**Background**

Materials laboratories and small electronics workshops dry, cure and outgas parts that air would oxidise or leave porous. They need a benchtop vacuum oven that also works under nitrogen or argon. The customer supplies the pump and the gas.

**Goals**

- Hold two trays of 220 by 390 mm and 10 kg each, with 80 mm clear above each, plus 5 kg of small parts on a third level. One tray can give way to a piece 160 mm tall and 190 mm deep.
- Heat the work to any temperature from 40 to 230 °C, and reach 230 °C empty within four hours.
- Pump down to 0.05 mbar.
- Let the user watch the work under vacuum, yet keep the hot window out of reach in normal running.
- Let air and gas in gradually, so that powders stay put.
- Any door opens at least 110 degrees and needs no more than 60 N.
- One person can shift the oven on its bench to reach the back.

**Constraints**

- Room on the bench: 600 mm wide, 850 mm deep and 900 mm high, over handles and line fittings. Mass up to 110 kg.
- Supply: a 120 V, 15 A socket, which allows 12 A continuously.
- Customers' lines: 1 in NPT (male on the oven) and 3/8 in tube for the pump; 1/4 in tube for gas and vent.
- The hot chamber bears full vacuum with a factor of 1.5 on yield.
- Purge gas left on at 0.3 bar must not raise the chamber more than 10 mbar above the room.
- A failed temperature control must not let the oven run away.
- The oven stays upright at a 10 degree tilt in any direction, doors open.
- The inside is wiped with alcohol and carries no paint or grease.
- Volume: 300 a year. This is mid-priced laboratory equipment; cost matters, after safety.
- The maker is a sheet-metal and welding shop. Deep channels strike the ram of its press brake, and the volume pays for no press tools.

## Design

## What vacuum and heat ask for

Two trays and a third level need a stack about 270 mm high. I take a chamber 305 mm wide and high and 457 mm deep, 42.5 litres. At 1 bar each long wall carries 0.1 × 305 × 457 = 13.9 kN. I rate the oven for 260 °C, to keep a margin over the 230 °C asked for. The walls also heat the work, so they run hotter than it does, near 300 °C at worst in normal running. There 304 stainless yields at about 130 MPa, so a factor of 1.5 allows 87 MPa.

| Choice | Alternative | Why it loses |
|---|---|---|
| Square chamber | Cylinder | Three 80 mm levels of 220 mm trays need a bore of about 330 mm, wider than the square, with no flat wall for heaters and no flat floor for shelves |
| 6 mm wall with two ribs | Plain 6 mm | 0.454 × 0.1 × 305² / 6² = 117 MPa, a factor of 1.1 |
| | Plain 8 mm | Strong enough, but adds 9 kg to the shell against 3.2 kg of ribs, all of it to be heated |
| Floating window | Glass fixed in its door | Hinges and frame would have to follow the gasket as vacuum squeezes it |
| Second, insulated door | Window alone | Leaves glass near 220 °C within reach |
| Heaters outside the walls | Heaters inside | Need sealed feedthroughs and are hard to wipe |
| Braked castors | Rubber feet | Sliding 96 kg at a friction of 0.4 takes about 380 N |

The ribs stand 25 mm proud and 298 mm apart. A square panel clamped at its edges then sees 0.308 × 0.1 × 305² / 6² = 80 MPa. This leaves out the bending of the ribs themselves, their stitch welds and the 330 °C that the wall can reach before the cut-out trips; all three have to be worked out before release.

## A window that finds its own seat

Vacuum presses the pane on with 0.1 × 335² = 11.2 kN. The chamber rim must take this, not the hinges. So the pane floats in the inner door: PTFE shoes at its clipped corners, a spring behind each, and a retainer that stops it when the door is open. It can move 3 mm towards the chamber and 3.5 mm away.

At 12.7 mm thick the glass sees 0.287 × 0.1 × 327² / 12.7² = 19 MPa. A 6 mm pane would see 85 MPa, too much for toughened glass under lasting load.

Each spring is compressed from 19 to 10.3 mm at 0.74 N/mm, so four give 26 N. That flattens the gasket's lip, which stands 2 mm proud, and starts the seal. I estimate that vacuum squeezes the 9 mm bead by 1.4 mm, within the pane's travel.

The same float is the relief. To leave the lip the pane moves out 2 mm against 32 N, which takes about 3 mbar.

## Two doors, two pulls

Both doors hinge on the right. The outer hangs on the inner, so it can open alone, to wipe the glass between them when cold. Its 25 N magnet lets go at 25 × 486 / 464 = 26 N on the handle. The inner door has a 60 N magnet and its own flush pull, where it needs (60 × 506 − 26 × 264) / 489 = 48 N. Through the outer handle it would need 51 N, so it stays shut when the outer door is opened.

The user watches through the shut outer door. It has two 4 mm panes 15 mm apart, each with a heat-reflecting coat towards the oven. At the rated 260 °C the chamber's pane nears 250 °C. I estimate that the two gaps pass 6 and 5 W/m²K and that the outside sheds 10, so the outside reaches 25 + 225 × 0.1 / (1/6 + 1/5 + 1/10) = 73 °C. Plain panes would pass 20 and 13 and reach 124 °C; a brief touch of glass burns from about 80 °C. The window loses some 38 W.

Swung out sideways, the doors weigh 7.8 and 6.1 kg at 470 and 547 mm from the middle. They draw the oven's centre of gravity (7.8 × 470 + 6.1 × 547) / 96 = 73 mm to the right, and a 10 degree tilt adds 430 × 0.176 = 76 mm. So the castors stand outside the legs, 216 mm from the middle, on rails wide enough to carry them. With the wheels swivelled inward they touch the bench at 192 mm, which leaves 43 mm. Under the legs, at 178 mm, they would leave 5 mm. Front and back leave over 30 mm.

## Heat without air

Five 250 W plate heaters sit on the side walls, floor, roof and back: 1,250 / 120 = 10.4 A. Two thermocouples in parallel, on the left wall and the floor, feed the controller, which pulses a solid-state relay. They read the wall, so the controller is calibrated to the shelves. A manual-reset thermostat with its own bulb cuts all power at 330 °C on the wall.

Glass wool 50 mm thick is strapped round the ribs, with 25 mm of air beyond it at each side. The legs reach the ribs through narrow tabs that leak little heat and flex. Between leg bolts and roof the chamber grows 327 × 17e-6 × 250 = 1.4 mm, so the vent and gas tubes have a knee and the gauge tube a loop.

## Lines and shelves

A 1 in pipe with a 26.6 mm bore leads straight from the back wall for low pressure; I rate the oven for 0.013 mbar, to keep a margin over the 0.05 mbar asked for. The three smaller lines run from a welded bulkhead to needle valves at the front; five turns from shut to open give the gradual vent.

The shelves are folded aluminium and stack on their own feet. Clear heights are 93 mm, and the half-depth top shelf leaves 188 mm in front of it. With 100 N along its middle, a deck sees (100 × 290 / 4) / (440 × 2² / 6) = 25 MPa.

## Three hundred a year without press tools

| Pieces | Material | Process and what it asks |
|---|---|---|
| Base, cover, rear panel | 304, 2 and 1.2 mm | Turret punch and brake; repeated holes of one size. The left side is a separate panel, as so deep a U would strike the ram |
| Frame, left panel, fascias, flat plates, doors, liner, pane retainers, handle bracket, hinge leaves | 304, 1.2 to 2 mm | Laser and brake; corner reliefs |
| Rails and legs | 304, 3 mm | Laser, brake, weld |
| Chamber halves, back, rim, ribs | 304, 5.5 to 6 mm | Laser, brake, TIG; two U halves that leave the brake, rings in quarters that nest; mouth and gasket seat milled after welding, then passivated |
| Shelves, heat spreader | Aluminium 5052-H32 | Laser and brake |
| Strikes | 430 stainless | Laser, the inner one also bent; 304 would not hold a magnet |
| Tapped hinge bars and plates | 304 | Sawn from flat bar, drilled and tapped |
| Tubes | 304 | Cut and bent at one radius |
| Spring studs; springs | 304 | Turned; coiled |
| Gasket | Silicone | Compression moulded, parted away from the sealing face |
| Pane shoes | PTFE | Milled |

Glass, heaters, insulation, valves, gauge, pipe fittings, controls, catches, handle, castors and fasteners are bought.

## From the base up

1. Weld, clean and leak test the chamber; fit heaters and thermocouples.
2. Join rails, legs and frame to the base; add castors, terminal block and relay.
3. Lay the bottom insulation, lower the chamber in, bolt it to its legs and connect the heaters.
4. Fit tubes and valves, then the remaining insulation and its straps.
5. Add rear lines, fascias, gauge, controls and rear panel; finish the wiring, then close with cover and left panel, with the left wheels swivelled inward, as the panel goes in from below the cover's edge.
6. Fit gasket and shelves; build and hang the inner door; glue the outer door's panes to its skin and liner, then close and hang it.

## Check against the brief

| Target | Verdict |
|---|---|
| Trays and third level | Met: 244 mm flat width between shelf feet, 440 mm deep, 93 mm clear |
| Tall piece | Met: 188 mm high, 220 mm deep |
| Shelf loads | To be tested hot, for sag; 25 MPa by hand |
| 40 to 230 °C, within four hours | To be tested |
| 0.05 mbar | To be tested |
| View; hot glass out of reach | View met, through the outer door's double glazing, which keeps the hot glass out of reach while shut; how hot its outside gets has to be tested, 73 °C by hand |
| Gradual venting | To be tested with powder |
| Door angle | Met: 143 and 188 degrees |
| Door force | Met: 48 and 26 N, if the gasket doesn't stick to the glass |
| Shifted by one person | To be tested |
| Room | Met: 557 wide with the castors swung out, 761 deep, 814 mm high |
| 110 kg | To be weighed; estimate 96 kg |
| 12 A | Met: 10.5 A with the controller |
| Customers' lines | Met for the pump, with 1 in NPT male and a 3/8 in compression end. Open for gas and vent: they end in 1/4 in tube stubs, which need a union once the gas cap and the vent's connector, with its hose nipple, are off; two 1/4 in compression unions must be added to the oven's parts, as they aren't in the model yet |
| Factor of 1.5 on yield | To be tested; about 1.6 by hand for the wall between the ribs at 300 °C, ribs and welds not yet worked out |
| Purge relief | To be tested; calculated 3 mbar |
| Runaway | Cut-out fitted; to be tested on every oven |
| 10 degree tilt | To be tested; 43 mm to spare by hand, with both doors swung out sideways and the wheels swivelled inward |
| Wipe-clean inside | Met: bare steel, aluminium, glass and silicone |
| Cost | Not costed |

Some weak spots stay open. Wall sensors need a temperature survey on the first oven, and work near the glass will run cooler than work at the back. The doors have no stay: hinge bolt heads meet and stop them, so close to the pins that a hard swing may bend the leaves. Either that load is shown to be harmless or a stay is added. The top vents total only 23 cm², so nothing may cover them; the cover still needs a marking that says so. Brass valves and a silicone gasket rule out some solvents and acids; the buyer has yet to say which vapours the oven will meet.

To the buyer: the tilt with both doors open and the heat of the outer glass must be tested before any oven is released.

design.py (build123d, millimetres) builds the pieces and their assembly, and ends with product, the parts list, where each made piece names the folder of its shop programs. Its other words: bodies: what moves as one, the first standing still; joins: how the copies of a body hold; joints: a tree, each at 0 in the pose drawn; after: joints that move first; holds_by: the pair that keeps a setting, or hand, or load; stops: copies that meet at the end of a range; springs: their two ends; cables: drawn only; order: each copy with the way it comes from, and how far; show: about six seconds of the product at work; slack: loose by nature, but captive; along: threaded on before the wire is fixed; in_place: wound, tied or threaded where it sits; carries: the load of its use; yearly: how many are made in a year; spec: the ratings, loads, sizes and flows of such a product; harnesses: wires and cables with their ends, holds and runs, cut to length. Part 1 of 3:

FILE: design.py
"""Benchtop vacuum oven, 42 litres, 120 V, 1250 W. The doors face -x and hinge on the -y side."""
from math import radians, sqrt, tan

from build123d import *


# Cabinet: x from its front face, y from its middle, z from its underside
WIDTH, DEPTH, HEIGHT, AXIS_Z = 520, 547, 710, 352
SKIN, FRAME_T, BASE_T, LEG_T = 1.2, 1.5, 2, 3
FLANGE, FRAME_FLANGE, RATING_T, LABEL_T = 22, 30, 0.5, 0.2
SIDE, INSIDE, CEILING = WIDTH / 2, WIDTH / 2 - SKIN, HEIGHT - SKIN
NOSE, CHAMFER, LOWER_H, UPPER_Z, TOP_FLANGE_Y, RELIEF = 68, 25, 111, 593, 198, 2
RATING_AT, SERIAL_AT, APPROVAL_AT = (69.5, 75), (57.5, 113), (139, 57)
SEAM_Z, SEAM_SCREW_X = 670, (186, 361)  # the far side is a panel of its own, since so deep a U strikes the brake's ram
VENT_D, VENT_X, VENT_Y, VENT_PITCH, VENT_COUNT = 4, 264, 235, (15.9, 12.7), (31, 3)
SCREW_INSET, SIDE_SCREW_Z, FOOT_SCREW_X, TOP_SCREW_Y = 11, (211, 447, 683), (41.5, 273.5, 505.5), (-110, 110)
CLEAR, PILOT, SMALL_CLEAR, SMALL_PILOT, M6_CLEAR, M10_CLEAR, STUD_HOLE, WELD_GAP = 4.8, 3.3, 4, 2.7, 6.6, 11, 4, 0.2
THICK_PILOT, SMALL_THICK_PILOT = 3.5, 2.9  # in 2 mm sheet
FASCIA_SCREW_Y, LOWER_SCREW_Z, UPPER_SCREW_Z = (-246, 246), (40, 90), (613, 663)
REAR_SCREW_Y, SLOT_Y, SLOT_Z, SLOT = (-220, 0, 220), (-185, -85, 85, 185), range(92, 613, 26), (60, 5)
LOW_SLOT_Z = (40, 66)  # air for the relay
PORT_PLATE, PIPE_CLEAR, PIPE_HOLE, PORT_SCREWS = 80, 37, 45, (62, 62, 2, 2)
CONTROL_Z, CONTROL_PLATE, CONTROL_SCREWS = 56, (280, 86), (264, 70, 2, 2)
SWITCH_Y, SWITCH_CUT, CONTROLLER_CUT = -90, (22, 30), (45, 45)  # 1/16 DIN cut-out
INLET_Z, GLAND_Y, RESET_Y, FUSE_Y = 40, -180, -120, -70
CASTOR_H, WHEEL_D, WHEEL_W, TRAIL, SWIVEL = 100, 75, 30, 24, (90, 270, 245, 270)  # the left wheels point inward, clear of the left panel's way in

# Chamber, about its own axis
BORE, LENGTH, WALL, CORNER, TONGUE, REBATE, PLATE = 305, 457, 6, 9, 4, 2.5, 6
SHELL, BACK_X = BORE + 2 * WALL, LENGTH - TONGUE
RING, RIM_T, RIB_X, RIB_HOLE = SHELL + 50, 5.5, (76, 380), 8
LEG_Y, LEG_W, LEG_D, TAB_W, TAB_TIP, STEM_X, STEM_Y = 168, 70, 66, 54, 26, (-50, -30), 48  # castors outside the legs, against tipping
RAIL_X, RAIL_L, RAIL_H, RAIL_OUT, CASTOR_X = 198, 380, 25, 15, [x + ahead for x, ahead in zip(RIB_X, STEM_X)]
LAGGING, DOOR_LAGGING, BACK_GAP, SLIT, BAND_X = 50, 20, 20, 12, (130, 498)
LAGGING_L = BACK_X + PLATE + BACK_GAP + LAGGING - FRAME_T
GASKET_W, GASKET_H, GASKET_HOOK, LIP_W, LIP_RISE, LIP_T, GRIP = 9, 9, 2, 6, 2, 1, 0.4
SHELF_W, SHELF_D, SHELF_T, SHELF_LOW, SHELF_RISE, SHELF_FOOT = 294, 440, 2, 22, 95, 25
PIPE_D, PIPE_BORE, PIPE_L, PIPE_PITCH = 33.4, 26.6, 139.7, 25.4 / 11.5  # 1 in NPT
PIPE_TIP, PIPE_TAPER, PIPE_THREAD, MAKE_UP = 32.6, 16, 25, 15
HEATER, HEATER_STUDS, HEATER_X, HEATER_LEAD, SENSOR_AT, SENSOR_SLOT = (270, 270, 4), (170, 170, 2, 2), 231, -30, 12, 16
LEAD_X, SENSOR_LEAD_X, LEAD_Y, BACK_LEAD = (265, 190, 290, 315), (240, 215), 170, (469, 110)
LEAD_HOLES = [(x, LEAD_Y) for x in LEAD_X + SENSOR_LEAD_X] + [BACK_LEAD, (HEATER_X, -LEAD_Y)]

# Doors, about the chamber's axis
DOOR_H, INNER_X, INNER_T, OUTER_X, OUTER_T = 475, -35, 26, -64, 24
WINDOW, PANE, PANE_T, PANE_CORNER = 280, 372, 12.7, 250
GLAZING, GLAZING_T = 310, 4  # the outer door's two panes, coated towards the oven
SHOE_L, SHOE_D, SHOE_WALL, SHOE_CHAMFER, PEG_D, PEG_L, FLOAT_IN, FLOAT_OUT = 38, 15, 1.5, 1.2, 4, 2, 3, 3.5
POCKET_L, POCKET_R = 30, 2  # floor of the shoe's pocket
SPRING_D, SPRING_WIRE, SPRING_FREE, SPRING_AT, STUD_D, SPIGOT_D = 9, 0.7, 19, 244, 7, 4
RETAINER_AT, RETAINER_STUDS = PANE_CORNER + SHOE_WALL + 0.25, [(-9, 14), (9, 14)]
LINER_SCREWS, HANDLE_Y, HANDLE_SPAN = (200, DOOR_H - 15, 3, 2), 200, 128
CATCH_CUT, INNER_CATCH_Y, OUTER_CATCH_Y = (12, 44), 242, 222
PULL_CUT, PULL_AT = (40, 100), (225, 100)
BRACKET_T, BRACKET_L, BRACKET_FOOT, STRIKE_SCREWS = 2, 160, 14, [(228, -42), (228, 42)]
PANE_X, LINER_X = -GASKET_H - PANE_T / 2, OUTER_X + OUTER_T + SKIN
GLAZING_X = (OUTER_X + SKIN, LINER_X - SKIN - GLAZING_T)
SHOE_T, SHOE_SLOT = PANE_T + 2 * SHOE_WALL, PANE_T - GRIP
SPRING_L = PANE_X - SHOE_T / 2 - INNER_X - FRAME_T
CATCH_FACE = INNER_X - LINER_X - FRAME_T
LEAF_L, LEAF_W, LEAF_T, KNUCKLE_R, KNUCKLE_PLAY, CURL, PIN_D = 65, 26, 2, 4.1, 0.6, 285, 4
BOLT_X, BOLT_SPAN, WASHER_T = 16, 38, 1.2
BACKING_T, BACKING_W, INNER_BAR_W, INNER_BAR_X = 6, 12, 20, -22
INNER_HINGE_Z, OUTER_HINGE_Z = (-200, 200), (-133, 133)
INNER_PIN = (-4, -SIDE - KNUCKLE_R)
OUTER_PIN = (OUTER_X + OUTER_T - KNUCKLE_R * tan(radians(22.5)), -SIDE - KNUCKLE_R)
BACKING_HOLES = [(0, -BOLT_SPAN / 2), (0, BOLT_SPAN / 2)]
OUTER_BAR_HOLES = [(0, z + up) for z in OUTER_HINGE_Z for _, up in BACKING_HOLES]
INNER_BAR_HOLES = [(INNER_PIN[0] - BOLT_X - INNER_BAR_X, z + up) for z in INNER_HINGE_Z for _, up in BACKING_HOLES]
INNER_BAR_HOLES += [(OUTER_PIN[0] + BOLT_X - INNER_BAR_X, z) for _, z in OUTER_BAR_HOLES]

# Plumbing, in the order vent, gas, vacuum, gauge
SMALL, LARGE, TUBE_WALL, TUBE_R, SOCKET = 6.35, 9.53, 0.9, 19, 16  # 1/4 and 3/8 in tube
TUBE_D = (SMALL, SMALL, LARGE, SMALL)
NUT_FLATS, SPUD_D = {SMALL: 14, LARGE: 17.5}, {SMALL: 10.3, LARGE: 13.7}
VALVE_Y, VALVE_Z, PORT_Y, PORT_Z, PORT_X = (-190, -130, -70), 651, (-190, -146, -70), 666, 597
BULKHEAD_Y, BULKHEAD, BULKHEAD_SCREWS, FITTING_CLEAR = -130, (180, 54, 2), (162, 36, 2, 2), 27
GAUGE_Y, GAUGE_D, GAUGE_SCREW_R = 120, 63, 38
TAP_X, TAP_Y, RUN_Z = 40, (-120, -80, -30, GAUGE_Y), 601
KNEE_X, LOOP_X = (80, 25), 120  # knees in the vent and gas tubes and a loop in the gauge's give as the hot chamber grows
BRANCH_AT, BRANCH_L, VALVE_L, BONNET_D, LIFT = 20, 28, 50, 14, 5
KNOB_D, HUB_D, KNOB_AT, SET_SCREW_AT, SEAT_AT = 26, 16, 12, 4.5, 7
NPT_8, NPT_4, ADAPTER_AT = (10.3, 25.4 / 27), (13.7, 25.4 / 18), 17  # 1/8 and 1/4 in NPT: diameter, pitch

# Electrical bay on the base
SPREADER_AT, SPREADER_L, SPREADER_H, SPREADER_FOOT, SPREADER_T = (235, 90), 250, 100, 60, 3
BLOCK_X, BLOCK_HOLES, RELAY_X, RELAY_HOLES, TERMINAL_Z, WAY = 50, (124, 0, 2, 1), -70, (0, 48, 1, 2), 60, 12
EARTH, TRUNK_Y, EAR_T, LUG_T, CORD_D = (440, -225), 90, 3, 1, 8
BASE_BONDS, REAR_BOND, CONTROL_BOND_Y = [(480, 30), (40, 112)], (30, 55), 70
TIES = [(400, -TRUNK_Y), (285, -TRUNK_Y), (150, -TRUNK_Y), (320, 110), (70, 85)]

# DIN 6923: across flats, height, flange, pitch
FLANGE_NUTS = {4: (7, 4.7, 10, 0.7), 5: (8, 5, 11.8, 0.8), 6: (10, 6, 14.2, 1), 10: (15, 10, 21.8, 1.5)}

UP, DOWN = (Align.CENTER, Align.CENTER, Align.MIN), (Align.CENTER, Align.CENTER, Align.MAX)
CUT = Mode.SUBTRACT


def front(x, y=0, z=0):
    """A place that faces the user, with its own y upward."""
    return Plane((x, y, z), (0, -1, 0), (-1, 0, 0)).location


def rear(x, y=0, z=0):
    """A place that faces the back, with its own y upward."""
    return Plane((x, y, z), (0, 1, 0), (1, 0, 0)).location


def flank(side, x, y, z=0):
    """A place that faces outward on the side -1 or +1, with its own y upward."""
    return Plane((x, side * y, z), (-side, 0, 0), (0, side, 0)).location


SIDE_SCREWS = [(x, z) for x in (SCREW_INSET, DEPTH - SCREW_INSET) for z in SIDE_SCREW_Z]
SIDE_SCREWS += [(x, SCREW_INSET) for x in FOOT_SCREW_X]
COVER_SCREWS = [flank(side, x, SIDE + SKIN * (side > 0 and z > SEAM_Z), z) for side in (-1, 1) for x, z in SIDE_SCREWS]
COVER_SCREWS += [Pos(x, y, HEIGHT) for x in (SCREW_INSET - NOSE, DEPTH - SCREW_INSET) for y in TOP_SCREW_Y]
SEAM_SCREWS = [flank(1, x, SIDE + SKIN, SIDE_SCREW_Z[-1]) for x in SEAM_SCREW_X]
FASCIA_SCREWS = [rear(FRAME_T, y, z) for z in LOWER_SCREW_Z + UPPER_SCREW_Z for y in FASCIA_SCREW_Y]
REAR_SCREWS = [rear(DEPTH, y, SCREW_INSET) for y in REAR_SCREW_Y]
BLOCK_SEAT, RELAY_SEAT = flank(1, BLOCK_X, 0, TERMINAL_Z), flank(1, RELAY_X, 0, TERMINAL_Z) * Rot(0, 0, -90)
UNIT_STUDS = [seat * p for seat, holes in ((BLOCK_SEAT, BLOCK_HOLES), (RELAY_SEAT, RELAY_HOLES)) for p in GridLocations(*holes)]
FOOT_STUDS = [Pos(x, -SPREADER_FOOT / 2) for x in (RELAY_X, -RELAY_X)]
LEGS = [Pos(x, y) for x in RIB_X for y in (-LEG_Y, LEG_Y)]
CASTOR_STEMS = [Pos(x, side * (LEG_Y + STEM_Y)) for x in CASTOR_X for side in (-1, 1)]
QUARTERS = [Rot(90 * i, 0, 0) for i in range(4)]
DIAGONALS = [Rot(0, 0, 45 + 90 * i) for i in range(4)]
# Two leaves on the cabinet, four on the inner door, two on the outer door's chamfer
LEAVES = [Pos(*INNER_PIN, z) * turn for turn in (Rot(), Rot(0, 180, 0)) for z in INNER_HINGE_Z]
LEAVES += [Pos(*OUTER_PIN, z) * turn for turn in (Rot(), Rot(0, 180, 45)) for z in OUTER_HINGE_Z]
LEAF_SEATS = [leaf * Pos(BOLT_X, KNUCKLE_R) * Rot(90, 0, 0) for leaf in LEAVES]
HINGE_BOLTS = [seat * p for seat in LEAF_SEATS for p in GridLocations(0, BOLT_SPAN, 1, 2)]
CABINET_BOLTS = [Pos(0, 0, AXIS_Z) * p for p in HINGE_BOLTS[:4]]

SET_SCREW = Pos(0, -HUB_D / 2, SET_SCREW_AT) * Rot(90, 0, 0)
PANEL_X, TAP_Z = SKIN - NOSE, AXIS_Z + SHELL / 2 + SEAT_AT
LINES = [[(PANEL_X + VALVE_L - SOCKET, v, VALVE_Z), (200, v, VALVE_Z), (280, p, PORT_Z), (PORT_X, p, PORT_Z)]
         for v, p in zip(VALVE_Y, PORT_Y)]
DROPS = [[(TAP_X, t, TAP_Z), (TAP_X, t, RUN_Z), (PANEL_X + BRANCH_AT, v, RUN_Z),
          (PANEL_X + BRANCH_AT, v, VALVE_Z - BRANCH_L + SOCKET)] for v, t in zip(VALVE_Y, TAP_Y)]
DROPS[:2] = [[*corners[:2], (x, v, RUN_Z), *corners[2:]] for corners, x, v in zip(DROPS, KNEE_X, VALVE_Y)]
DROPS += [[(x, GAUGE_Y, z) for x, z in ((TAP_X, TAP_Z), (TAP_X, RUN_Z), (LOOP_X, RUN_Z), (LOOP_X, VALVE_Z),
                                        (VALVE_L - SOCKET - NOSE, VALVE_Z))]]


def folded(t, *corners, radius=None):
    """Section of folded sheet, which lies to the left of a line through the corners; inside radius t unless given."""
    radius = radius or t
    with BuildSketch() as section:
        with BuildLine():
            Polyline(*corners)
            offset(amount=t, side=Side.LEFT, kind=Kind.INTERSECTION)
        make_face()
        for before, corner, after in zip(corners, map(Vector, corners[1:]), corners[2:]):
            left = (corner - before).cross(Vector(after) - corner).Z > 0
            near, far = section.vertices().sort_by_distance(corner)[:2]
            fillet(near, radius + t if left else radius)
            fillet(section.vertices().sort_by_distance(far)[0], radius if left else radius + t)
    return section.sketch


def channel(t, width, depth, lip=0):
    """A U section that stands on the origin, with lips turned inward if wanted."""
    half = [(width / 2, 0), (width / 2, depth)] + [(width / 2 - lip, depth)] * bool(lip)
    return folded(t, *[(-x, y) for x, y in reversed(half)], *half)


def nose(back=0):
    """Plan of the fascias, anticlockwise."""
    half = [(-NOSE, CHAMFER - SIDE), (CHAMFER - NOSE, -SIDE), (back, -SIDE)]
    return [(x, -y) for x, y in reversed(half)] + half


def hexagon(flats, start, end):
    with BuildPart() as p:
        with BuildSketch(Plane.XY.offset(start)):
            RegularPolygon(flats / 2, 6, major_radius=False)
        extrude(amount=end - start)
    return p.part


# ---- Cabinet

def make_cover():
    with BuildPart() as p:
        with BuildSketch(Plane.YZ):  # the far edge laps over the left panel
            add(folded(SKIN, (SIDE + SKIN, SEAM_Z), (SIDE + SKIN, HEIGHT), (-SIDE, HEIGHT), (-SIDE, 0)))
        extrude(amount=DEPTH)
        with BuildSketch(Plane.XY.offset(CEILING)):  # the top runs on over the upper fascia
            Polygon(*nose(-RELIEF), align=None)
            Rectangle(2 * RELIEF, WIDTH - 4 * RELIEF)
        extrude(amount=SKIN)
        with Locations((VENT_X, -VENT_Y, HEIGHT), (VENT_X, VENT_Y, HEIGHT)), GridLocations(*VENT_PITCH, *VENT_COUNT):
            Hole(VENT_D / 2, 5)
        with Locations(COVER_SCREWS + SEAM_SCREWS):
            Hole(CLEAR / 2, 5)
        with Locations(CABINET_BOLTS):
            Hole(M6_CLEAR / 2, 5)
    return p.part


def make_left_panel():
    with BuildPart() as p:
        with Locations((0, INSIDE)):
            Box(DEPTH, SKIN, CEILING - 2 * SKIN, align=Align.MIN)
        for places, d in ((COVER_SCREWS, CLEAR), (SEAM_SCREWS, PILOT)):
            with Locations(places):
                Hole(d / 2, 5)
    return p.part


def make_base():
    length = DEPTH - SKIN - FRAME_T
    middle = (FRAME_T + length / 2, 0, 0)
    with BuildPart() as p:
        with BuildSketch(rear(*middle)):
            add(channel(BASE_T, 2 * INSIDE, FLANGE))
        extrude(amount=length / 2 - 2 * BASE_T, both=True)
        with BuildSketch(flank(-1, *middle)):
            add(channel(BASE_T, length, FLANGE))
        extrude(amount=INSIDE - 2 * BASE_T, both=True)
        with Locations(COVER_SCREWS + REAR_SCREWS):
            Hole(THICK_PILOT / 2, 10)
        with Locations(CASTOR_STEMS):
            Hole(M10_CLEAR / 2, 5)
        with Locations(EARTH, *BASE_BONDS, *[Pos(SPREADER_AT) * p for p in FOOT_STUDS]):
            Hole(STUD_HOLE / 2, 5)
    return p.part


def make_base_rail():  # ties two legs and their castors into a stiff frame
    with BuildPart() as p:
        with BuildSketch(Plane.YZ):
            add(channel(LEG_T, LEG_W + 2 * (LEG_T + WELD_GAP + RAIL_OUT), RAIL_H))
        extrude(amount=RAIL_L / 2, both=True)
        with Locations([(x - RAIL_X, y) for x in CASTOR_X for y in (RAIL_OUT - STEM_Y, STEM_Y - RAIL_OUT)]):  # it serves either side
            Hole(M10_CLEAR / 2)
    return p.part


def make_front_frame():
    with BuildPart() as p:
        with BuildSketch(Plane((0, 0, FLANGE + 1), (0, -1, 0))):
            add(channel(FRAME_T, 2 * INSIDE, FRAME_FLANGE))
        extrude(amount=CEILING - SKIN - FLANGE - 1)
        with BuildSketch(Plane.YZ):  # apron, spot welded to the base
            Rectangle(2 * INSIDE - 4 * FRAME_T, FLANGE + 1, align=(Align.CENTER, Align.MIN))
        extrude(amount=FRAME_T)
        with BuildSketch(Plane.YZ):
            with Locations((0, AXIS_Z)):  # an air gap parts the frame from the hot rim
                RectangleRounded(RING + 5, RING + 5, 6)
            with Locations((0, VALVE_Z - 15)):
                RectangleRounded(430, 95, 10)
            with Locations((0, CONTROL_Z + 2)):
                RectangleRounded(250, 62, 6)
            with Locations((INNER_CATCH_Y, AXIS_Z)):
                Rectangle(*CATCH_CUT)
        extrude(amount=FRAME_T, mode=CUT)
        for places, d in ((COVER_SCREWS, PILOT), (FASCIA_SCREWS, CLEAR), (CABINET_BOLTS, M6_CLEAR)):
            with Locations(places):
                Hole(d / 2, 5)
    return p.part


def make_rear_panel():
    with BuildPart() as p:
        with BuildSketch(Plane((DEPTH, 0, FLANGE + 1), (0, 1, 0))):
            add(channel(SKIN, 2 * INSIDE, FLANGE))
        extrude(amount=CEILING - 2 * SKIN - FLANGE - 1)
        with BuildSketch(Plane.XZ):
            add(folded(SKIN, (DEPTH, 0), (DEPTH, CEILING), (DEPTH - FLANGE, CEILING)))
        extrude(amount=INSIDE - 2 * SKIN, both=True)
        with BuildSketch(rear(DEPTH)):
            with Locations([(y, z) for y in SLOT_Y for z in SLOT_Z] + [(y, z) for y in SLOT_Y[2:] for z in LOW_SLOT_Z]):
                SlotOverall(*SLOT)
            for y, z, d in [(GLAND_Y, INLET_Z, 16.2), (RESET_Y, INLET_Z, 10.2), (FUSE_Y, INLET_Z, 12.3),
                            (*REAR_BOND, STUD_HOLE), (0, AXIS_Z, PIPE_HOLE)]:
                with Locations((y, z)):
                    Circle(d / 2)
            with Locations([(y, PORT_Z) for y in PORT_Y]):  # the panel comes off over the lines' fittings
                Circle(FITTING_CLEAR / 2)
            with Locations((BULKHEAD_Y, PORT_Z)), GridLocations(*BULKHEAD_SCREWS):
                Circle(CLEAR / 2)
            with Locations((0, AXIS_Z)), GridLocations(*PORT_SCREWS):
                Circle(PILOT / 2)
        extrude(amount=-SKIN, mode=CUT)
        for places, d in ((COVER_SCREWS, PILOT), (REAR_SCREWS, CLEAR)):
            with Locations(places):
                Hole(d / 2, 5)
    return p.part


def make_port_plate():
    with BuildPart() as p:
        with BuildSketch():
            RectangleRounded(PORT_PLATE, PORT_PLATE, 3)
            Circle(PIPE_CLEAR / 2, mode=CUT)
            with GridLocations(*PORT_SCREWS):
                Circle(CLEAR / 2, mode=CUT)
        extrude(amount=SKIN)
    return p.part


def make_bulkhead():  # the three lines are welded in, so that hoses and spanners don't load the valves
    with BuildPart() as p:
        add(plate(*BULKHEAD))
        for y, d in zip(PORT_Y, TUBE_D):
            with Locations((y - BULKHEAD_Y, 0)):
                Hole((d + WELD_GAP) / 2)
        with GridLocations(*BULKHEAD_SCREWS):
            Hole(THICK_PILOT / 2)
    return p.part


def fascia(bottom, top):
    with BuildPart() as p:
        with BuildSketch(Plane.XY.offset(bottom)):
            add(folded(SKIN, (0, SIDE - FLANGE), *nose(), (0, FLANGE - SIDE)))
        extrude(amount=top - bottom)
        with Locations(FASCIA_SCREWS):
            Hole(PILOT / 2, 5)
    return p.part


def make_upper_fascia():
    with BuildPart() as p:
        add(fascia(UPPER_Z, CEILING))
        with BuildSketch(rear(-NOSE, 0, CEILING)):  # relief at both ends of the top flange
            RectangleRounded(2 * (TOP_FLANGE_Y + RELIEF), 10, RELIEF - 0.5)
        extrude(amount=SKIN, mode=CUT)
        with BuildSketch(Plane.XZ):
            add(folded(SKIN, (FLANGE - NOSE, CEILING), (-NOSE, CEILING), (-NOSE, UPPER_Z)))
        extrude(amount=TOP_FLANGE_Y, both=True)
        with Locations(COVER_SCREWS):
            Hole(PILOT / 2, 5)
        with Locations([front(-NOSE, y, VALVE_Z) for y in VALVE_Y]):
            Hole(BONNET_D / 2 + 0.25, 5)
        with Locations(front(-NOSE, GAUGE_Y, VALVE_Z)):
            Hole(GAUGE_D / 2 + 0.5, 5)
            with PolarLocations(GAUGE_SCREW_R, 3, 90):
                Hole(SMALL_PILOT / 2, 5)
    return p.part


def make_lower_fascia():
    with BuildPart() as p:
        add(fascia(0, LOWER_H))
        with BuildSketch(front(-NOSE, 0, CONTROL_Z)):
            RectangleRounded(240, 62, 4)
            with GridLocations(*CONTROL_SCREWS):
                Circle(PILOT / 2)
        extrude(amount=-SKIN, mode=CUT)
    return p.part


def make_fascia_plate():
    with BuildPart() as p:
        with BuildSketch() as plan:
            Polygon(*nose(), align=None)
            offset(amount=-SKIN - WELD_GAP)
            fillet(plan.vertices(), 2)
        extrude(amount=SKIN)
    return p.part


def make_control_plate():
    with BuildPart() as p:
        with BuildSketch():
            RectangleRounded(*CONTROL_PLATE, 3)
            Rectangle(*CONTROLLER_CUT, mode=CUT)
            with Locations((-SWITCH_Y, 0)):
                Rectangle(*SWITCH_CUT, mode=CUT)
            with Locations((-CONTROL_BOND_Y, 0)):
                Circle(STUD_HOLE / 2, mode=CUT)
            with GridLocations(*CONTROL_SCREWS):
                Circle(CLEAR / 2, mode=CUT)
        extrude(amount=SKIN)
    return p.part


def plate(width, height, t, corner=2):
    with BuildPart() as p:
        with BuildSketch():
            RectangleRounded(width, height, corner)
        extrude(amount=t)
    return p.part


def make_rating_plate():
    return plate(75, 51, RATING_T)


def make_serial_label():
    return plate(51, 24, LABEL_T)


def make_approval_label():
    return plate(63, 15, LABEL_T)


def make_chamber_leg():  # only its tab reaches the hot rib, and gives as the chamber grows
    axis = AXIS_Z - BASE_T - LEG_T
    shoulder, eye = axis - RING / 2 - LAGGING, axis - LEG_Y
    with BuildPart() as p:
        with BuildSketch(Plane((0, 0, 2 * LEG_T), (0, 1, 0))):
            add(channel(LEG_T, LEG_W, FLANGE))
        extrude(amount=shoulder - 2 * LEG_T)
        with BuildSketch(Plane.XZ):
            add(folded(LEG_T, (-LEG_D, 0), (0, 0), (0, shoulder)))
        extrude(amount=LEG_W / 2 - 2 * LEG_T, both=True)
        with BuildSketch(Plane.YZ):
            edge = [(TAB_W / 2, shoulder), (TAB_TIP / 2, shoulder + LAGGING), (TAB_TIP / 2, eye + 10)]
            Polygon(*edge, *[(-y, z) for y, z in reversed(edge)], align=None)
        extrude(amount=-LEG_T)
        with Locations(rear(0, 0, eye)):
            Hole(M6_CLEAR / 2, 5)
    return p.part


# ---- Chamber

def half_shell(taps=()):
    with BuildPart() as p:
        with BuildSketch(rear(-TONGUE)):
            r = SHELL / 2
            add(folded(WALL, (r, 0), (r, r), (-r, r), (-r, 0), radius=CORNER))
        extrude(amount=LENGTH)
        for y, d in zip(taps, TUBE_D):
            with Locations((TAP_X, y, SHELL / 2)):
                Hole(SPUD_D[d] / 2 + WELD_GAP, WALL)
    return p.part


def rebated(half):
    """The rebate sinks the gasket's hook below the floor, clear of the shelves."""
    with BuildPart() as p:
        add(half)
        with BuildSketch(front(0)):
            RectangleRounded(BORE + 2 * REBATE, BORE + 2 * REBATE, CORNER + REBATE)
        extrude(amount=TONGUE, mode=CUT)
    return p.part


def make_chamber_bottom():
    return rebated(half_shell())


def make_chamber_top():
    return rebated(half_shell(TAP_Y))


def make_chamber_back():
    with BuildPart() as p:
        add(plate(SHELL + 10, SHELL + 10, PLATE, CORNER + WALL + 5))  # a land for the fillet weld
        Hole(PIPE_D / 2 + WELD_GAP)
    return p.part


def quarter_ring(t):
    """Four are laid onto the shell's corners from outside; their butt welds take up its tolerance."""
    with BuildPart() as p:
        with BuildSketch():
            RectangleRounded(RING, RING, 5)
            RectangleRounded(SHELL, SHELL, CORNER + WALL - 1, mode=CUT)
            Rectangle(RING, RING, align=Align.MIN, mode=Mode.INTERSECT)
        extrude(amount=t)
    return p.part


def make_chamber_rim():  # the gasket's seat, faced flat after welding
    return quarter_ring(RIM_T)


def make_chamber_rib():
    with BuildPart() as p:
        add(quarter_ring(PLATE))
        with Locations((LEG_Y, LEG_Y)):  # for the welding jig, and then for a leg
            Hole(RIB_HOLE / 2)
    return p.part


def mouth(*steps):
    """A solid of the chamber mouth's outline, through steps of (distance outside the shell, height over the rim)."""
    with BuildPart() as p:
        for out, z in steps:
            with BuildSketch(Plane.XY.offset(z)):
                RectangleRounded(SHELL + 2 * out, SHELL + 2 * out, CORNER + WALL + out)
        loft(ruled=True)
    return p.part


def gasket_outside():
    tip, top = GASKET_W + LIP_W, GASKET_H + LIP_RISE
    return mouth((GASKET_W, 0), (GASKET_W, GASKET_H - LIP_T), (tip, top - LIP_T), (tip, top))


def gasket_inside():
    hook, bridge = REBATE - WALL - GASKET_HOOK, TONGUE + GASKET_HOOK
    with BuildPart() as p:
        add(mouth((hook, 0), (hook, bridge - 1), (0, bridge + 1), (1, GASKET_H)))
        add(mouth((GASKET_W, GASKET_H), (GASKET_W + LIP_W - 0.5, GASKET_H + LIP_RISE)))
    return p.part


def make_door_gasket():
    """The pane's springs (26 N) lay the flared lip flat (15 N), which starts the seal; vacuum then squeezes the bead by 1.4."""
    with BuildPart() as groove:  # narrower than the chamber's tongue, which it grips on both sides
        for out, mode in ((-GRIP / 2, Mode.ADD), (REBATE - WALL + GRIP / 2, CUT)):
            add(mouth((out, 0), (out, TONGUE)), mode=mode)
    with BuildPart() as p:
        add(gasket_outside())
        add([gasket_inside(), groove.part], mode=CUT)
    return p.part


def shelf(depth, height, foot=SHELF_FOOT):
    """The deck lies at z = 0; the feet stand on the floor, or on the shelf below with twice the width of their side play."""
    with BuildPart() as p:
        with BuildSketch(Plane.YZ):
            add(channel(SHELF_T, SHELF_W, height, foot), rotation=180)
        extrude(amount=depth)
    return p.part


def make_bottom_shelf():
    return shelf(SHELF_D, SHELF_LOW, SHELF_LOW / 2)


def make_middle_shelf():
    return shelf(SHELF_D, SHELF_RISE)


def make_half_shelf():
    return shelf(SHELF_D / 2, SHELF_RISE)


# ---- Insulation

def make_top_insulation():
    with BuildPart() as p:
        with BuildSketch():
            with Locations((FRAME_T + LAGGING_L / 2, 0)):
                Rectangle(LAGGING_L, RING + 2 * LAGGING)
            with Locations([(0, y) for y in TAP_Y]):  # slits that slide past the tubes
                SlotCenterToCenter(2 * TAP_X, SLIT, mode=CUT)
        extrude(amount=LAGGING)
    return p.part


def make_bottom_insulation():
    with BuildPart() as p:
        with BuildSketch():
            with Locations((FRAME_T + LAGGING_L / 2, 0)):
                Rectangle(LAGGING_L, RING + 2 * LAGGING)
            with Locations(LEGS), Locations((-LEG_T / 2, 0)):
                SlotCenterToCenter(TAB_W, SLIT, rotation=90, mode=CUT)
            with Locations(LEAD_HOLES):
                Circle(SLIT / 2, mode=CUT)
        extrude(amount=LAGGING)
    return p.part


def make_side_insulation():
    with BuildPart() as p:
        Box(LAGGING_L, RING, LAGGING, align=UP)
    return p.part


def make_back_insulation():
    with BuildPart() as p:
        Box(RING, RING, LAGGING, align=UP)
        Hole(PIPE_HOLE / 2)
    return p.part


# ---- Doors

def make_inner_door():
    with BuildPart() as p:
        with BuildSketch(Plane((INNER_X, 0, 0), (0, -1, 0))):
            add(channel(FRAME_T, WIDTH, INNER_T))
        extrude(amount=DOOR_H / 2 - 2 * FRAME_T, both=True)
        with BuildSketch(Plane((INNER_X, 0, 0), (0, 0, 1), (0, 1, 0))):
            add(channel(FRAME_T, DOOR_H, INNER_T))
        extrude(amount=SIDE - 2 * FRAME_T, both=True)
        with BuildSketch(rear(INNER_X)):
            RectangleRounded(WINDOW, WINDOW, 12)
            with Locations((OUTER_CATCH_Y, 0)):
                Rectangle(*CATCH_CUT)
            with Locations(PULL_AT):
                Rectangle(*PULL_CUT)
            with Locations(DIAGONALS):
                with Locations((0, SPRING_AT)):
                    Circle(SPIGOT_D / 2 + WELD_GAP)
                with Locations((0, RETAINER_AT)), Locations(RETAINER_STUDS):
                    Circle(STUD_HOLE / 2)
        extrude(amount=FRAME_T, mode=CUT)
        with Locations(HINGE_BOLTS[4:12]):
            Hole(M6_CLEAR / 2, 5)
    return p.part


def make_outer_door():
    back, flat = OUTER_X + OUTER_T, SIDE - OUTER_T
    fold = flat - 2 * SKIN * tan(radians(22.5))
    with BuildPart() as p:
        with BuildSketch():
            add(folded(SKIN, (back, SIDE), (OUTER_X, flat), (OUTER_X, -flat), (back, -SIDE)))
        extrude(amount=DOOR_H / 2 - 2 * SKIN, both=True)
        with BuildSketch(Plane((OUTER_X, 0, 0), (0, 0, 1), (0, 1, 0))):  # lips for the liner
            add(channel(SKIN, DOOR_H, OUTER_T, lip=13))
        extrude(amount=fold, both=True)
        with BuildSketch(Plane.XY.offset(-DOOR_H / 2), Plane.XY.offset(DOOR_H / 2 - SKIN)):  # wings close the chamfers
            near, far, wing = OUTER_X + 3 * SKIN, back - 3 * SKIN, SIDE - 3 * SKIN
            Polygon((near, flat + 3 * SKIN), (near, -flat - 3 * SKIN), (far, -wing), (far, wing), align=None)
        extrude(amount=SKIN)
        with BuildSketch(rear(OUTER_X)):
            RectangleRounded(WINDOW, WINDOW, 12)
        extrude(amount=SKIN, mode=CUT)
        with Locations(HINGE_BOLTS[12:]):
            Hole(M6_CLEAR / 2, 5)
        with Locations(front(OUTER_X, HANDLE_Y)), GridLocations(0, HANDLE_SPAN, 1, 2):
            Hole(CLEAR / 2, 5)
        with Locations(rear(back)), GridLocations(*LINER_SCREWS):
            Hole(SMALL_PILOT / 2, 5)
    return p.part


def make_door_liner():
    with BuildPart() as p:
        add(plate(WIDTH - 4, DOOR_H - 2, SKIN))
        with BuildSketch():
            RectangleRounded(WINDOW, WINDOW, 12)
        extrude(amount=SKIN, mode=CUT)
        with Locations(*GridLocations(*LINER_SCREWS), *STRIKE_SCREWS):
            Hole(SMALL_CLEAR / 2)
    return p.part


def make_handle_bracket():  # backs the handle and leads its pull to the strike
    rise = OUTER_T - SKIN - BRACKET_T
    with BuildPart() as p:
        with BuildSketch(Plane.XZ):
            add(folded(BRACKET_T, (-BRACKET_FOOT, 0), (12, 0), (12, rise), (40, rise)))
        extrude(amount=BRACKET_L / 2, both=True)
        with GridLocations(0, HANDLE_SPAN, 1, 2):
            Hole(CLEAR / 2)
        with Locations((-HANDLE_Y, 0)), Locations(STRIKE_SCREWS):
            Hole(SMALL_THICK_PILOT / 2)
    return p.part


def make_door_insulation():
    with BuildPart() as p:
        Box(WIDTH - 56, DOOR_H - 35, DOOR_LAGGING, align=UP)
        Box(GLAZING + 4, GLAZING + 4, DOOR_LAGGING, align=UP, mode=CUT)
        with Locations((HANDLE_Y - BRACKET_FOOT - 2, 0)):
            Box(60, BRACKET_L + 4, DOOR_LAGGING, align=(Align.MIN, Align.CENTER, Align.MIN), mode=CUT)
    return p.part


def make_hinge_leaf():
    knuckle = LEAF_L / 4
    with BuildPart() as p:
        with BuildSketch(Plane.XZ.offset(-KNUCKLE_R)) as flat:
            with Locations((KNUCKLE_R + 0.9, 0)):
                Rectangle(LEAF_W - KNUCKLE_R - 0.9, LEAF_L, align=(Align.MIN, Align.CENTER))
            fillet(flat.vertices().group_by(Axis.X)[-1], 8)
            with Locations((0, 0), (0, 2 * knuckle)):
                Rectangle(8, knuckle - KNUCKLE_PLAY / 2, align=(Align.MIN, Align.MAX))
            with Locations((BOLT_X, 0)), GridLocations(0, BOLT_SPAN, 1, 2):
                Circle(M6_CLEAR / 2, mode=CUT)
        extrude(amount=LEAF_T)
        revolve(p.faces().group_by(Axis.X)[0], Axis.Z, CURL)
    return p.part


def tapped_bar(width, holes):
    """Flat bar, tapped M6 for the hinge bolts."""
    with BuildPart() as p:
        Box(width, 2 * (max(y for _, y in holes) + 12), BACKING_T, align=DOWN)
        with Locations(holes):
            Hole(3)
    return p.part


def make_backing_plate():
    return tapped_bar(BACKING_W, BACKING_HOLES)


def make_inner_hinge_bar():  # spreads the hinges' load along the door's edge
    return tapped_bar(INNER_BAR_W, INNER_BAR_HOLES)


def make_outer_hinge_bar():
    return tapped_bar(BACKING_W, OUTER_BAR_HOLES)


def make_pane_shoe():  # keeps the glass off spring and retainer
    with BuildPart() as p:
        Box(SHOE_L, SHOE_T, SHOE_D, align=UP)
        chamfer(p.edges().filter_by(Axis.X).group_by(Axis.Z)[0], SHOE_CHAMFER)  # clears the retainer's bend
        for rise in (0, SHOE_D):  # the pocket's ends follow both edges of the pane, so that it can't turn out of its shoes
            with BuildSketch(Plane.XY.offset(SHOE_WALL + rise)):
                RectangleRounded(POCKET_L + 2 * rise, SHOE_SLOT, POCKET_R)
        loft(mode=CUT)
        Cylinder(PEG_D / 2, PEG_L, align=DOWN)  # keeps it from creeping along the glass
    return p.part


def make_pane_retainer():  # its web guides the shoe and its lip stops it
    top = SPRING_L + SHOE_T + FLOAT_IN
    with BuildPart() as p:
        with BuildSketch(Plane.YZ):
            add(folded(FRAME_T, (-10, top), (0, top), (0, 0), (24, 0)))
        extrude(amount=18, both=True)
        with BuildSketch(), Locations(RETAINER_STUDS):  # it is set to the pane with a feeler
            SlotCenterToCenter(5, CLEAR, rotation=90)
        extrude(amount=FRAME_T, mode=CUT)
        with BuildSketch(Plane.XZ), Locations((0, SPRING_L + (SHOE_T + FLOAT_IN - FLOAT_OUT) / 2)):
            SlotCenterToCenter(FLOAT_IN + FLOAT_OUT, PEG_D + 1, rotation=90)
        extrude(amount=-FRAME_T, mode=CUT)
    return p.part


def make_spring_stud():
    with BuildPart() as p:
        Cylinder(STUD_D / 2, SPRING_L - FLOAT_OUT, align=UP)
        Cylinder(SPIGOT_D / 2, FRAME_T, align=DOWN)
    return p.part


def sleeve(outside, bore, length):
    with BuildPart() as p:
        Cylinder(outside / 2, length, align=UP)
        Hole(bore / 2)
    return p.part


def make_pane_spring():
    return sleeve(SPRING_D, SPRING_D - 2 * SPRING_WIRE, SPRING_L)


def make_inner_strike():
    with BuildPart() as p:
        with BuildSketch():
            add(folded(FRAME_T, (0, -24), (0, 0), (-26, 0)))
        extrude(amount=25, both=True)
    return p.part


def make_outer_strike():
    return plate(24, 60, FRAME_T)


# ---- Tubes, each about its first end

def tube(d, corners):
    with BuildPart() as p:
        with BuildLine() as way:
            FilletPolyline([Vector(c) - Vector(corners[0]) for c in corners], radius=TUBE_R)
        with BuildSketch(Plane((0, 0, 0), z_dir=Vector(corners[1]) - Vector(corners[0]))):
            Circle(d / 2)
            Circle(d / 2 - TUBE_WALL, mode=CUT)
        sweep(path=way.wire())
    return p.part


def make_vent_line():
    return tube(SMALL, LINES[0])


def make_gas_line():
    return tube(SMALL, LINES[1])


def make_vacuum_line():
    return tube(LARGE, LINES[2])


def make_vent_tube():
    return tube(SMALL, DROPS[0])


def make_gas_tube():
    return tube(SMALL, DROPS[1])


def make_vacuum_tube():
    return tube(LARGE, DROPS[2])


def make_gauge_tube():
    return tube(SMALL, DROPS[3])


# ---- Bought: plumbing

def make_valve(d):  # angle needle valve with compression ends
    with BuildPart() as p:
        Box(22, 22, 32, align=DOWN)
        Cylinder(BONNET_D / 2, 10, align=UP)
        for port, reach in ((Rot(180, 0, 0), VALVE_L), (Pos(0, 0, -BRANCH_AT) * Rot(90, 0, 0), BRANCH_L)):
            with Locations(port):
                add(hexagon(NUT_FLATS[d], reach - 18, reach))
                with Locations((0, 0, reach)):
                    Hole(d / 2, SOCKET)
                    Hole(2.75, 27)
        Hole(4, 14)
        with Locations((0, 0, -BRANCH_AT)):
            Cylinder(6.5, 12, mode=CUT)
    return p.part


def make_valve_stem():
    with BuildPart() as p:
        with BuildSketch(Plane.XZ):
            Polygon((0, -27.6), (2.25, -27.6), (4, -22), (4, -14 - LIFT - 1), (5, -14 - LIFT - 1), (5, -14 - LIFT),
                    (4, -14 - LIFT), (4, 8), (3, 8), (3, 26), (0, 26), align=None)
        revolve(axis=Axis.Z)
    return p.part


def make_knob():
    with BuildPart() as p:
        with BuildSketch(Plane.XY.offset(9)):
            Circle(KNOB_D / 2)
            with PolarLocations(16, 8):
                Circle(4.5, mode=CUT)
        extrude(amount=10)
        chamfer(p.edges().group_by(Axis.Z)[-1], 1)
        Cylinder(HUB_D / 2, 9, align=UP)
        Hole(3, 14)
        with Locations(SET_SCREW):
            Hole(2, 8)
    return p.part


def make_gauge():
    with BuildPart() as p:
        Cylinder(GAUGE_D / 2, 28, align=DOWN)
        Cylinder(GAUGE_SCREW_R + 5, 2, align=UP)
        add(sleeve(GAUGE_D + 3, GAUGE_D - 4, 6))
        add(hexagon(14, -VALVE_L, -28))
        with Locations((0, 0, -VALVE_L)):
            Hole(SMALL / 2, SOCKET)
        with PolarLocations(GAUGE_SCREW_R, 3, 90):
            Hole(SMALL_CLEAR / 2)
        with Locations((0, 0, 2)):
            with PolarLocations(25, 31, -45, 270, endpoint=True):  # a tick for each inch of mercury
                Box(5, 0.6, 0.6, mode=CUT)
            Cylinder(3, 2, align=UP)
            with PolarLocations(9, 1, -45):
                Box(28, 1.4, 1.5, align=UP)
    return p.part


def make_weld_fitting(d):
    with BuildPart() as p:
        Cylinder(SPUD_D[d] / 2, WALL, align=DOWN)
        Cylinder(SPUD_D[d] / 2 + 1.5, 8, align=UP)  # its shoulder sits on the wall
        add(hexagon(NUT_FLATS[d], 8, SEAT_AT + SOCKET))
        with Locations((0, 0, SEAT_AT + SOCKET)):
            CounterBoreHole(d / 2 - TUBE_WALL, d / 2, SOCKET)
    return p.part


def make_connector(d, thread):
    with BuildPart() as p:
        add(hexagon(NUT_FLATS[d], -15, 0))
        add(hexagon(NUT_FLATS[d] - 1, 2, 7))
        Cylinder(thread / 2, ADAPTER_AT + 7, align=UP)
        Hole(d / 2 - TUBE_WALL)
        Cylinder(d / 2, 15, align=DOWN, mode=CUT)
    return p.part


def make_gas_cap():
    with BuildPart() as p:
        add(hexagon(14, -9, 5))
        Cylinder(6, 7, align=UP)
        Cylinder(SMALL / 2, 9, align=DOWN, mode=CUT)
    return p.part


def make_hose_nipple():
    with BuildPart() as p:
        with BuildSketch(Plane.XZ):
            Polygon((0, -7), (NPT_8[0] / 2, -7), (NPT_8[0] / 2, 13), (3.5, 16), (3.5, 17), (5, 19), (5, 21), (0, 21), align=None)
        revolve(axis=Axis.Z)
        add(hexagon(11, 1, 12))
        Hole(2.25)
    return p.part


def make_vacuum_adapter():  # 1/4 NPT to a 3/8 in compression end, 9/16-20; nut and ferrules come on the pump's line
    with BuildPart() as p:
        Cylinder(10.5, 28, align=UP)
        add(hexagon(21.5, 0, 5))
        add(hexagon(21.5, 19, 26))
        Cylinder(14.3 / 2, 38, align=UP)
        chamfer(p.edges().sort_by(Axis.Z)[-1], 1)
        Hole(NPT_4[0] / 2, 12)
        Hole(3.75)
        with Locations((0, 0, 38)):  # tube socket and ferrule seat
            CounterSinkHole(4.8, 5.7, 9.5, 40)
    return p.part


def pipe_end(length):
    """The crests of a 1 in NPT thread, ASME B1.20.1, tapering 1:16 to the tip at z = 0."""
    with BuildPart() as p:
        with BuildSketch(Plane.XZ):
            Polygon((0, 0), (0, -length), (PIPE_D / 2, -length), (PIPE_D / 2, PIPE_TAPER * (PIPE_TIP - PIPE_D)), (PIPE_TIP / 2, 0), align=None)
        revolve(axis=Axis.Z)
    return p.part


def make_manifold():
    with BuildPart() as p:
        add(pipe_end(PIPE_L))
        Hole(PIPE_BORE / 2)
    return p.part


def make_manifold_cap():
    with BuildPart() as p:
        add(hexagon(41, -MAKE_UP, 10))
        add([pipe_end(MAKE_UP), rod(PIPE_TIP, 5)], mode=CUT)
    return p.part


# ---- Bought: hardware

def make_pane():
    with BuildPart() as p:
        Box(PANE, PANE, PANE_T)
        chamfer(p.edges().filter_by(Axis.Z), PANE - PANE_CORNER * sqrt(2))
    return p.part


def snap_in(cut, depth, face, panel):
    """A case with a bezel in front of the panel and two barbs behind it."""
    with BuildPart() as p:
        Box(cut[0] - 0.2, cut[1] - 0.2, depth, align=DOWN)
        Box(cut[0] + 3, cut[1] + 3, face, align=UP)
        with BuildSketch(Plane.YZ), Locations((0, -panel)):
            Trapezoid(cut[1] + 1, 4, 80, rotation=180, align=(Align.CENTER, Align.MIN))
        extrude(amount=3, both=True)
    return p.part


def make_catch():
    return snap_in(CATCH_CUT, 20, CATCH_FACE, FRAME_T)


def make_flush_pull():
    with BuildPart() as p:
        add(snap_in(PULL_CUT, 22, 1.5, FRAME_T))
        with Locations((0, 0, -2)):
            Box(36, 94, 18, align=DOWN, mode=CUT)
        with Locations((6, 0)):  # leaves a ledge for the fingertips
            Box(24, 94, 4, mode=CUT)
    return p.part


def make_handle():
    end = HANDLE_SPAN / 2
    with BuildPart() as p:
        with BuildLine():
            FilletPolyline((0, -end, 0), (0, -end, 36), (0, end, 36), (0, end, 0), radius=14)
        with BuildSketch(), Locations((0, -end)):
            Circle(6)
        sweep()
        with GridLocations(0, HANDLE_SPAN, 1, 2):
            Hole(2, 12)
    return p.part


def make_castor_stem():
    with BuildPart() as p:
        with BuildSketch(Plane.XZ):
            Polygon((0, -17), (8, -17), (8, -15.1), (5, -15.1), (5, -6), (21, -6), (21, 0), (5, 0), (5, 25), (0, 25), align=None)
        revolve(axis=Axis.Z)
    return p.part


def make_castor_fork():
    axle = (TRAIL, WHEEL_D / 2 - CASTOR_H)
    with BuildPart() as p:
        with BuildSketch(Plane.XZ) as cheek:
            Polygon((-24, -12), (-20, -28), (TRAIL - 4, axle[1] - 12), (TRAIL + 14, axle[1] - 6), (24, -12), align=None)
            fillet(cheek.vertices().sort_by(Axis.Y)[:2], 8)
        extrude(amount=WHEEL_W / 2 + 3, both=True)
        with Locations((0, 0, -15)):
            Box(2 * WHEEL_D, WHEEL_W + 1, WHEEL_D, align=DOWN, mode=CUT)
        with Locations((0, 0, -6)):
            Cylinder(21, 6, align=DOWN)
        Hole(5.05, 15)
        with Locations(flank(1, axle[0], 0, axle[1])):
            Cylinder(4, WHEEL_W + 10)
            add(hexagon(13, WHEEL_W / 2 + 3, WHEEL_W / 2 + 14))
            with Locations((0, 0, WHEEL_W / 2 + 5)):
                add(plate(56, 18, 2.5, 8))
                with GridLocations(42, 0, 2, 1):
                    Box(14, 2.5, 12, align=UP)
    return p.part


def make_castor_wheel():
    with BuildPart() as p:
        Cylinder(WHEEL_D / 2, WHEEL_W)
        fillet(p.edges().filter_by(GeomType.CIRCLE), 4)
        Hole(4.05)
    return p.part


def make_band():
    with BuildPart() as p:
        add(plate(RING + 2 * LAGGING + 1, RING + 2 * LAGGING + 1, 12, 0.5))
        Box(RING + 2 * LAGGING, RING + 2 * LAGGING, 12, align=UP, mode=CUT)
    return p.part


def pan_screw(d, length, head, high):
    with BuildPart() as p:
        Cylinder(head / 2, high, align=UP)
        fillet(p.edges().sort_by(Axis.Z)[-1], high / 2)
        Cylinder(d / 2, length, align=DOWN)
        with Locations(Pos(0, 0, high), Pos(0, 0, high) * Rot(0, 0, 90)):
            Box(d, 0.9, 3, mode=CUT)
    return p.part


def m6_bolt(length):
    with BuildPart() as p:
        add(hexagon(10, 0, 4))
        Cylinder(3, length, align=DOWN)
    return p.part


def nut(d, flats, high):
    with BuildPart() as p:
        add(hexagon(flats, 0, high))
        Hole(d / 2)
    return p.part


def flange_nut(d):
    flats, high, flange, _ = FLANGE_NUTS[d]
    with BuildPart() as p:
        add(nut(d, flats, high))
        add(sleeve(flange, d, d / 5))
    return p.part


def rod(d, length, align=UP):
    with BuildPart() as p:
        Cylinder(d / 2, length, align=align)
    return p.part


def make_weld_stud():
    with BuildPart() as p:
        Cylinder(2.5, 12, align=UP)
        Cylinder(3.25, 0.8, align=UP)
    return p.part


def make_hinge_pin():
    with BuildPart() as p:
        Cylinder(PIN_D / 2, LEAF_L, align=DOWN)
        with Locations((0, 0, 0.7), (0, 0, -LEAF_L - 0.7)):
            Cylinder(3.5, 1.4)
    return p.part


# ---- Bought: electrical

def make_heater():  # one covers each wall, at 0.36 W/cm2; its keyhole takes a sensor and its lead, or the manifold
    with BuildPart() as p:
        Box(*HEATER, align=UP)
        Hole(PIPE_HOLE / 2)
        Box(SENSOR_SLOT, *HEATER[1:], align=(Align.CENTER, Align.MAX, Align.MIN), mode=CUT)
        with GridLocations(*HEATER_STUDS):
            Hole(3.75)
    return p.part

def probe(d, length):
    """A sensing barrel on a lug for an M5 stud"""
    with BuildPart() as p:
        with Locations((0, -4)):
            add(plate(11, 19, LUG_T, 5))
        Hole(3.35)
        with Locations(Pos(0, -9, d / 2) * Rot(90, 0, 0)):
            Cylinder(d / 2 - 0.05, length, align=UP)
    return p.part


def make_controller():
    with BuildPart() as p:
        add(snap_in(CONTROLLER_CUT, 100, 8, SKIN))
        with Locations((0, 7, 8)), GridLocations(0, 15, 1, 2):  # two displays
            Box(38, 12, 1, mode=CUT)
        with Locations((0, -16, 8)), GridLocations(10, 0, 4, 1):
            Box(7, 5, 2)
    return p.part


def make_switch():
    with BuildPart() as p:
        add(snap_in(SWITCH_CUT, 24, 2, SKIN))
        Box(18.4, 26, 14, mode=CUT)
        Cylinder(1.5, 20, rotation=(0, 90, 0))
    return p.part


def make_rocker():
    with BuildPart() as p:
        with BuildSketch(Plane.YZ):
            Polygon((-11.5, -2.5), (11.5, -2.5), (11.5, 7), (0, 4), (-11.5, 3), align=None)
            Circle(1.55, mode=CUT)
        extrude(amount=9, both=True)
    return p.part


def make_thermostat():
    with BuildPart() as p:
        Box(40, 34, 32, align=DOWN)
        Cylinder(5, 8, align=UP)
        Cylinder(2.5, 13, align=UP)  # reset button
    return p.part


def make_fuse_holder():
    with BuildPart() as p:
        Cylinder(6, 42, align=DOWN)
        Cylinder(8.5, 3, align=UP)
        Cylinder(7, 12, align=UP)
    return p.part


def make_relay():
    with BuildPart() as p:
        Box(45, 58, 23, align=UP)
        with GridLocations(*RELAY_HOLES):
            Hole(CLEAR / 2)
            with Locations((0, 0, EAR_T)):
                Box(12, 12, 20, align=UP, mode=CUT)
    return p.part


def make_heat_spreader():  # cools the relay, and turns it and the terminal block to face the left panel
    with BuildPart() as p:
        with BuildSketch(Plane.YZ):
            add(folded(SPREADER_T, (-SPREADER_FOOT, 0), (0, 0), (0, SPREADER_H), radius=4))
        extrude(amount=SPREADER_L / 2, both=True)
        for places, d in ((FOOT_STUDS, CLEAR), (UNIT_STUDS, STUD_HOLE)):
            with Locations(places):
                Hole(d / 2, 5)
    return p.part


def make_terminal_block():  # each row is one bar: live below, neutral in the middle, heaters above
    with BuildPart() as p:
        Box(136, 40, EAR_T, align=UP)
        Box(104, 40, 20, align=UP)
        with GridLocations(*BLOCK_HOLES):
            Hole(CLEAR / 2)
        with Locations((0, 0, 20)), GridLocations(WAY, WAY, 8, 3):
            Hole(2.5, 1)
    return p.part


def make_tie_mount():
    with BuildPart() as p:
        Box(19, 19, 1.5, align=UP)
        Box(10, 6, 5, align=UP)
        with Locations((0, 0, 1.5)):
            Box(5, 6, 2, align=UP, mode=CUT)
    return p.part


def make_gland():
    with BuildPart() as p:
        with BuildSketch(Plane.XZ):
            Polygon((0, -8), (8, -8), (8, 0), (7.6, 5.5), (10.6, 5.5), (10.6, 19), (7.6, 25), (0, 25), align=None)
        revolve(axis=Axis.Z)
        add(hexagon(19, 0, 3.5))
        Hole(CORD_D / 2)
    return p.part


def make_plug():  # NEMA 5-15P
    with BuildPart() as p:
        with BuildSketch() as outline:
            Rectangle(37, 33)
            chamfer(outline.vertices(), 7)
        extrude(amount=-36)
        with Locations((0, 4, -36)):
            with GridLocations(12.7, 0, 2, 1):
                Box(1.5, 6.35, 17, align=DOWN)
            with Locations((0, -11.9)):
                Cylinder(2.4, 21, align=DOWN)
    return p.part


def make_plug_grip():
    with BuildPart() as p:
        add(plate(38, 30, 22, 9))
        fillet(p.edges().group_by(Axis.Z)[-1], 2)
    return p.part


# ---- Places in the product

CABINET = Pos(0, 0, CASTOR_H)
AXIS = CABINET * Pos(0, 0, AXIS_Z)
FLOOR, NEAR_SIDE = CABINET * Pos(0, 0, BASE_T), CABINET * flank(-1, 0, SIDE)
RAILS = [FLOOR * Pos(RAIL_X, side * (LEG_Y + RAIL_OUT)) for side in (-1, 1)]
CASTORS = [CABINET * stem * Rot(0, 0, turn) for stem, turn in zip(CASTOR_STEMS, SWIVEL)]
WHEELS = [p * flank(1, TRAIL, 0, WHEEL_D / 2 - CASTOR_H) for p in CASTORS]
LEG_BOLTS = [AXIS * leg * front(-LEG_T, 0, -LEG_Y) for leg in LEGS]
# Quarters of rim and ribs: upper left, upper right, lower right, lower left
RIMS = [AXIS * turn * front(RIM_T) * Rot(0, 0, 90) for turn in QUARTERS]
RIBS = [AXIS * turn * rear(x) for x in RIB_X for turn in QUARTERS]
MANIFOLD = AXIS * rear(BACK_X + PIPE_L)
# Left wall, floor, roof, right wall, back
WALLS = [flank(1, HEATER_X, 0), Pos(HEATER_X, 0) * Rot(180, 0, 0), Pos(HEATER_X, 0) * Rot(0, 0, 180), flank(-1, HEATER_X, 0)]
HEATERS = [AXIS * wall * Pos(0, 0, SHELL / 2) for wall in WALLS] + [AXIS * rear(BACK_X + PLATE)]
*SENSORS, BULB = [HEATERS[i] * Pos(0, SENSOR_AT) for i in (0, 1, 3)]
STUDS = [heater * p for heater in HEATERS for p in GridLocations(*HEATER_STUDS)] + SENSORS + [BULB]
STUD_NUTS = [p * Pos(0, 0, HEATER[2]) for p in STUDS[:-3]] + [p * Pos(0, 0, LUG_T) for p in STUDS[-3:]]
TAPS = [AXIS * Pos(TAP_X, y, SHELL / 2) for y in TAP_Y]
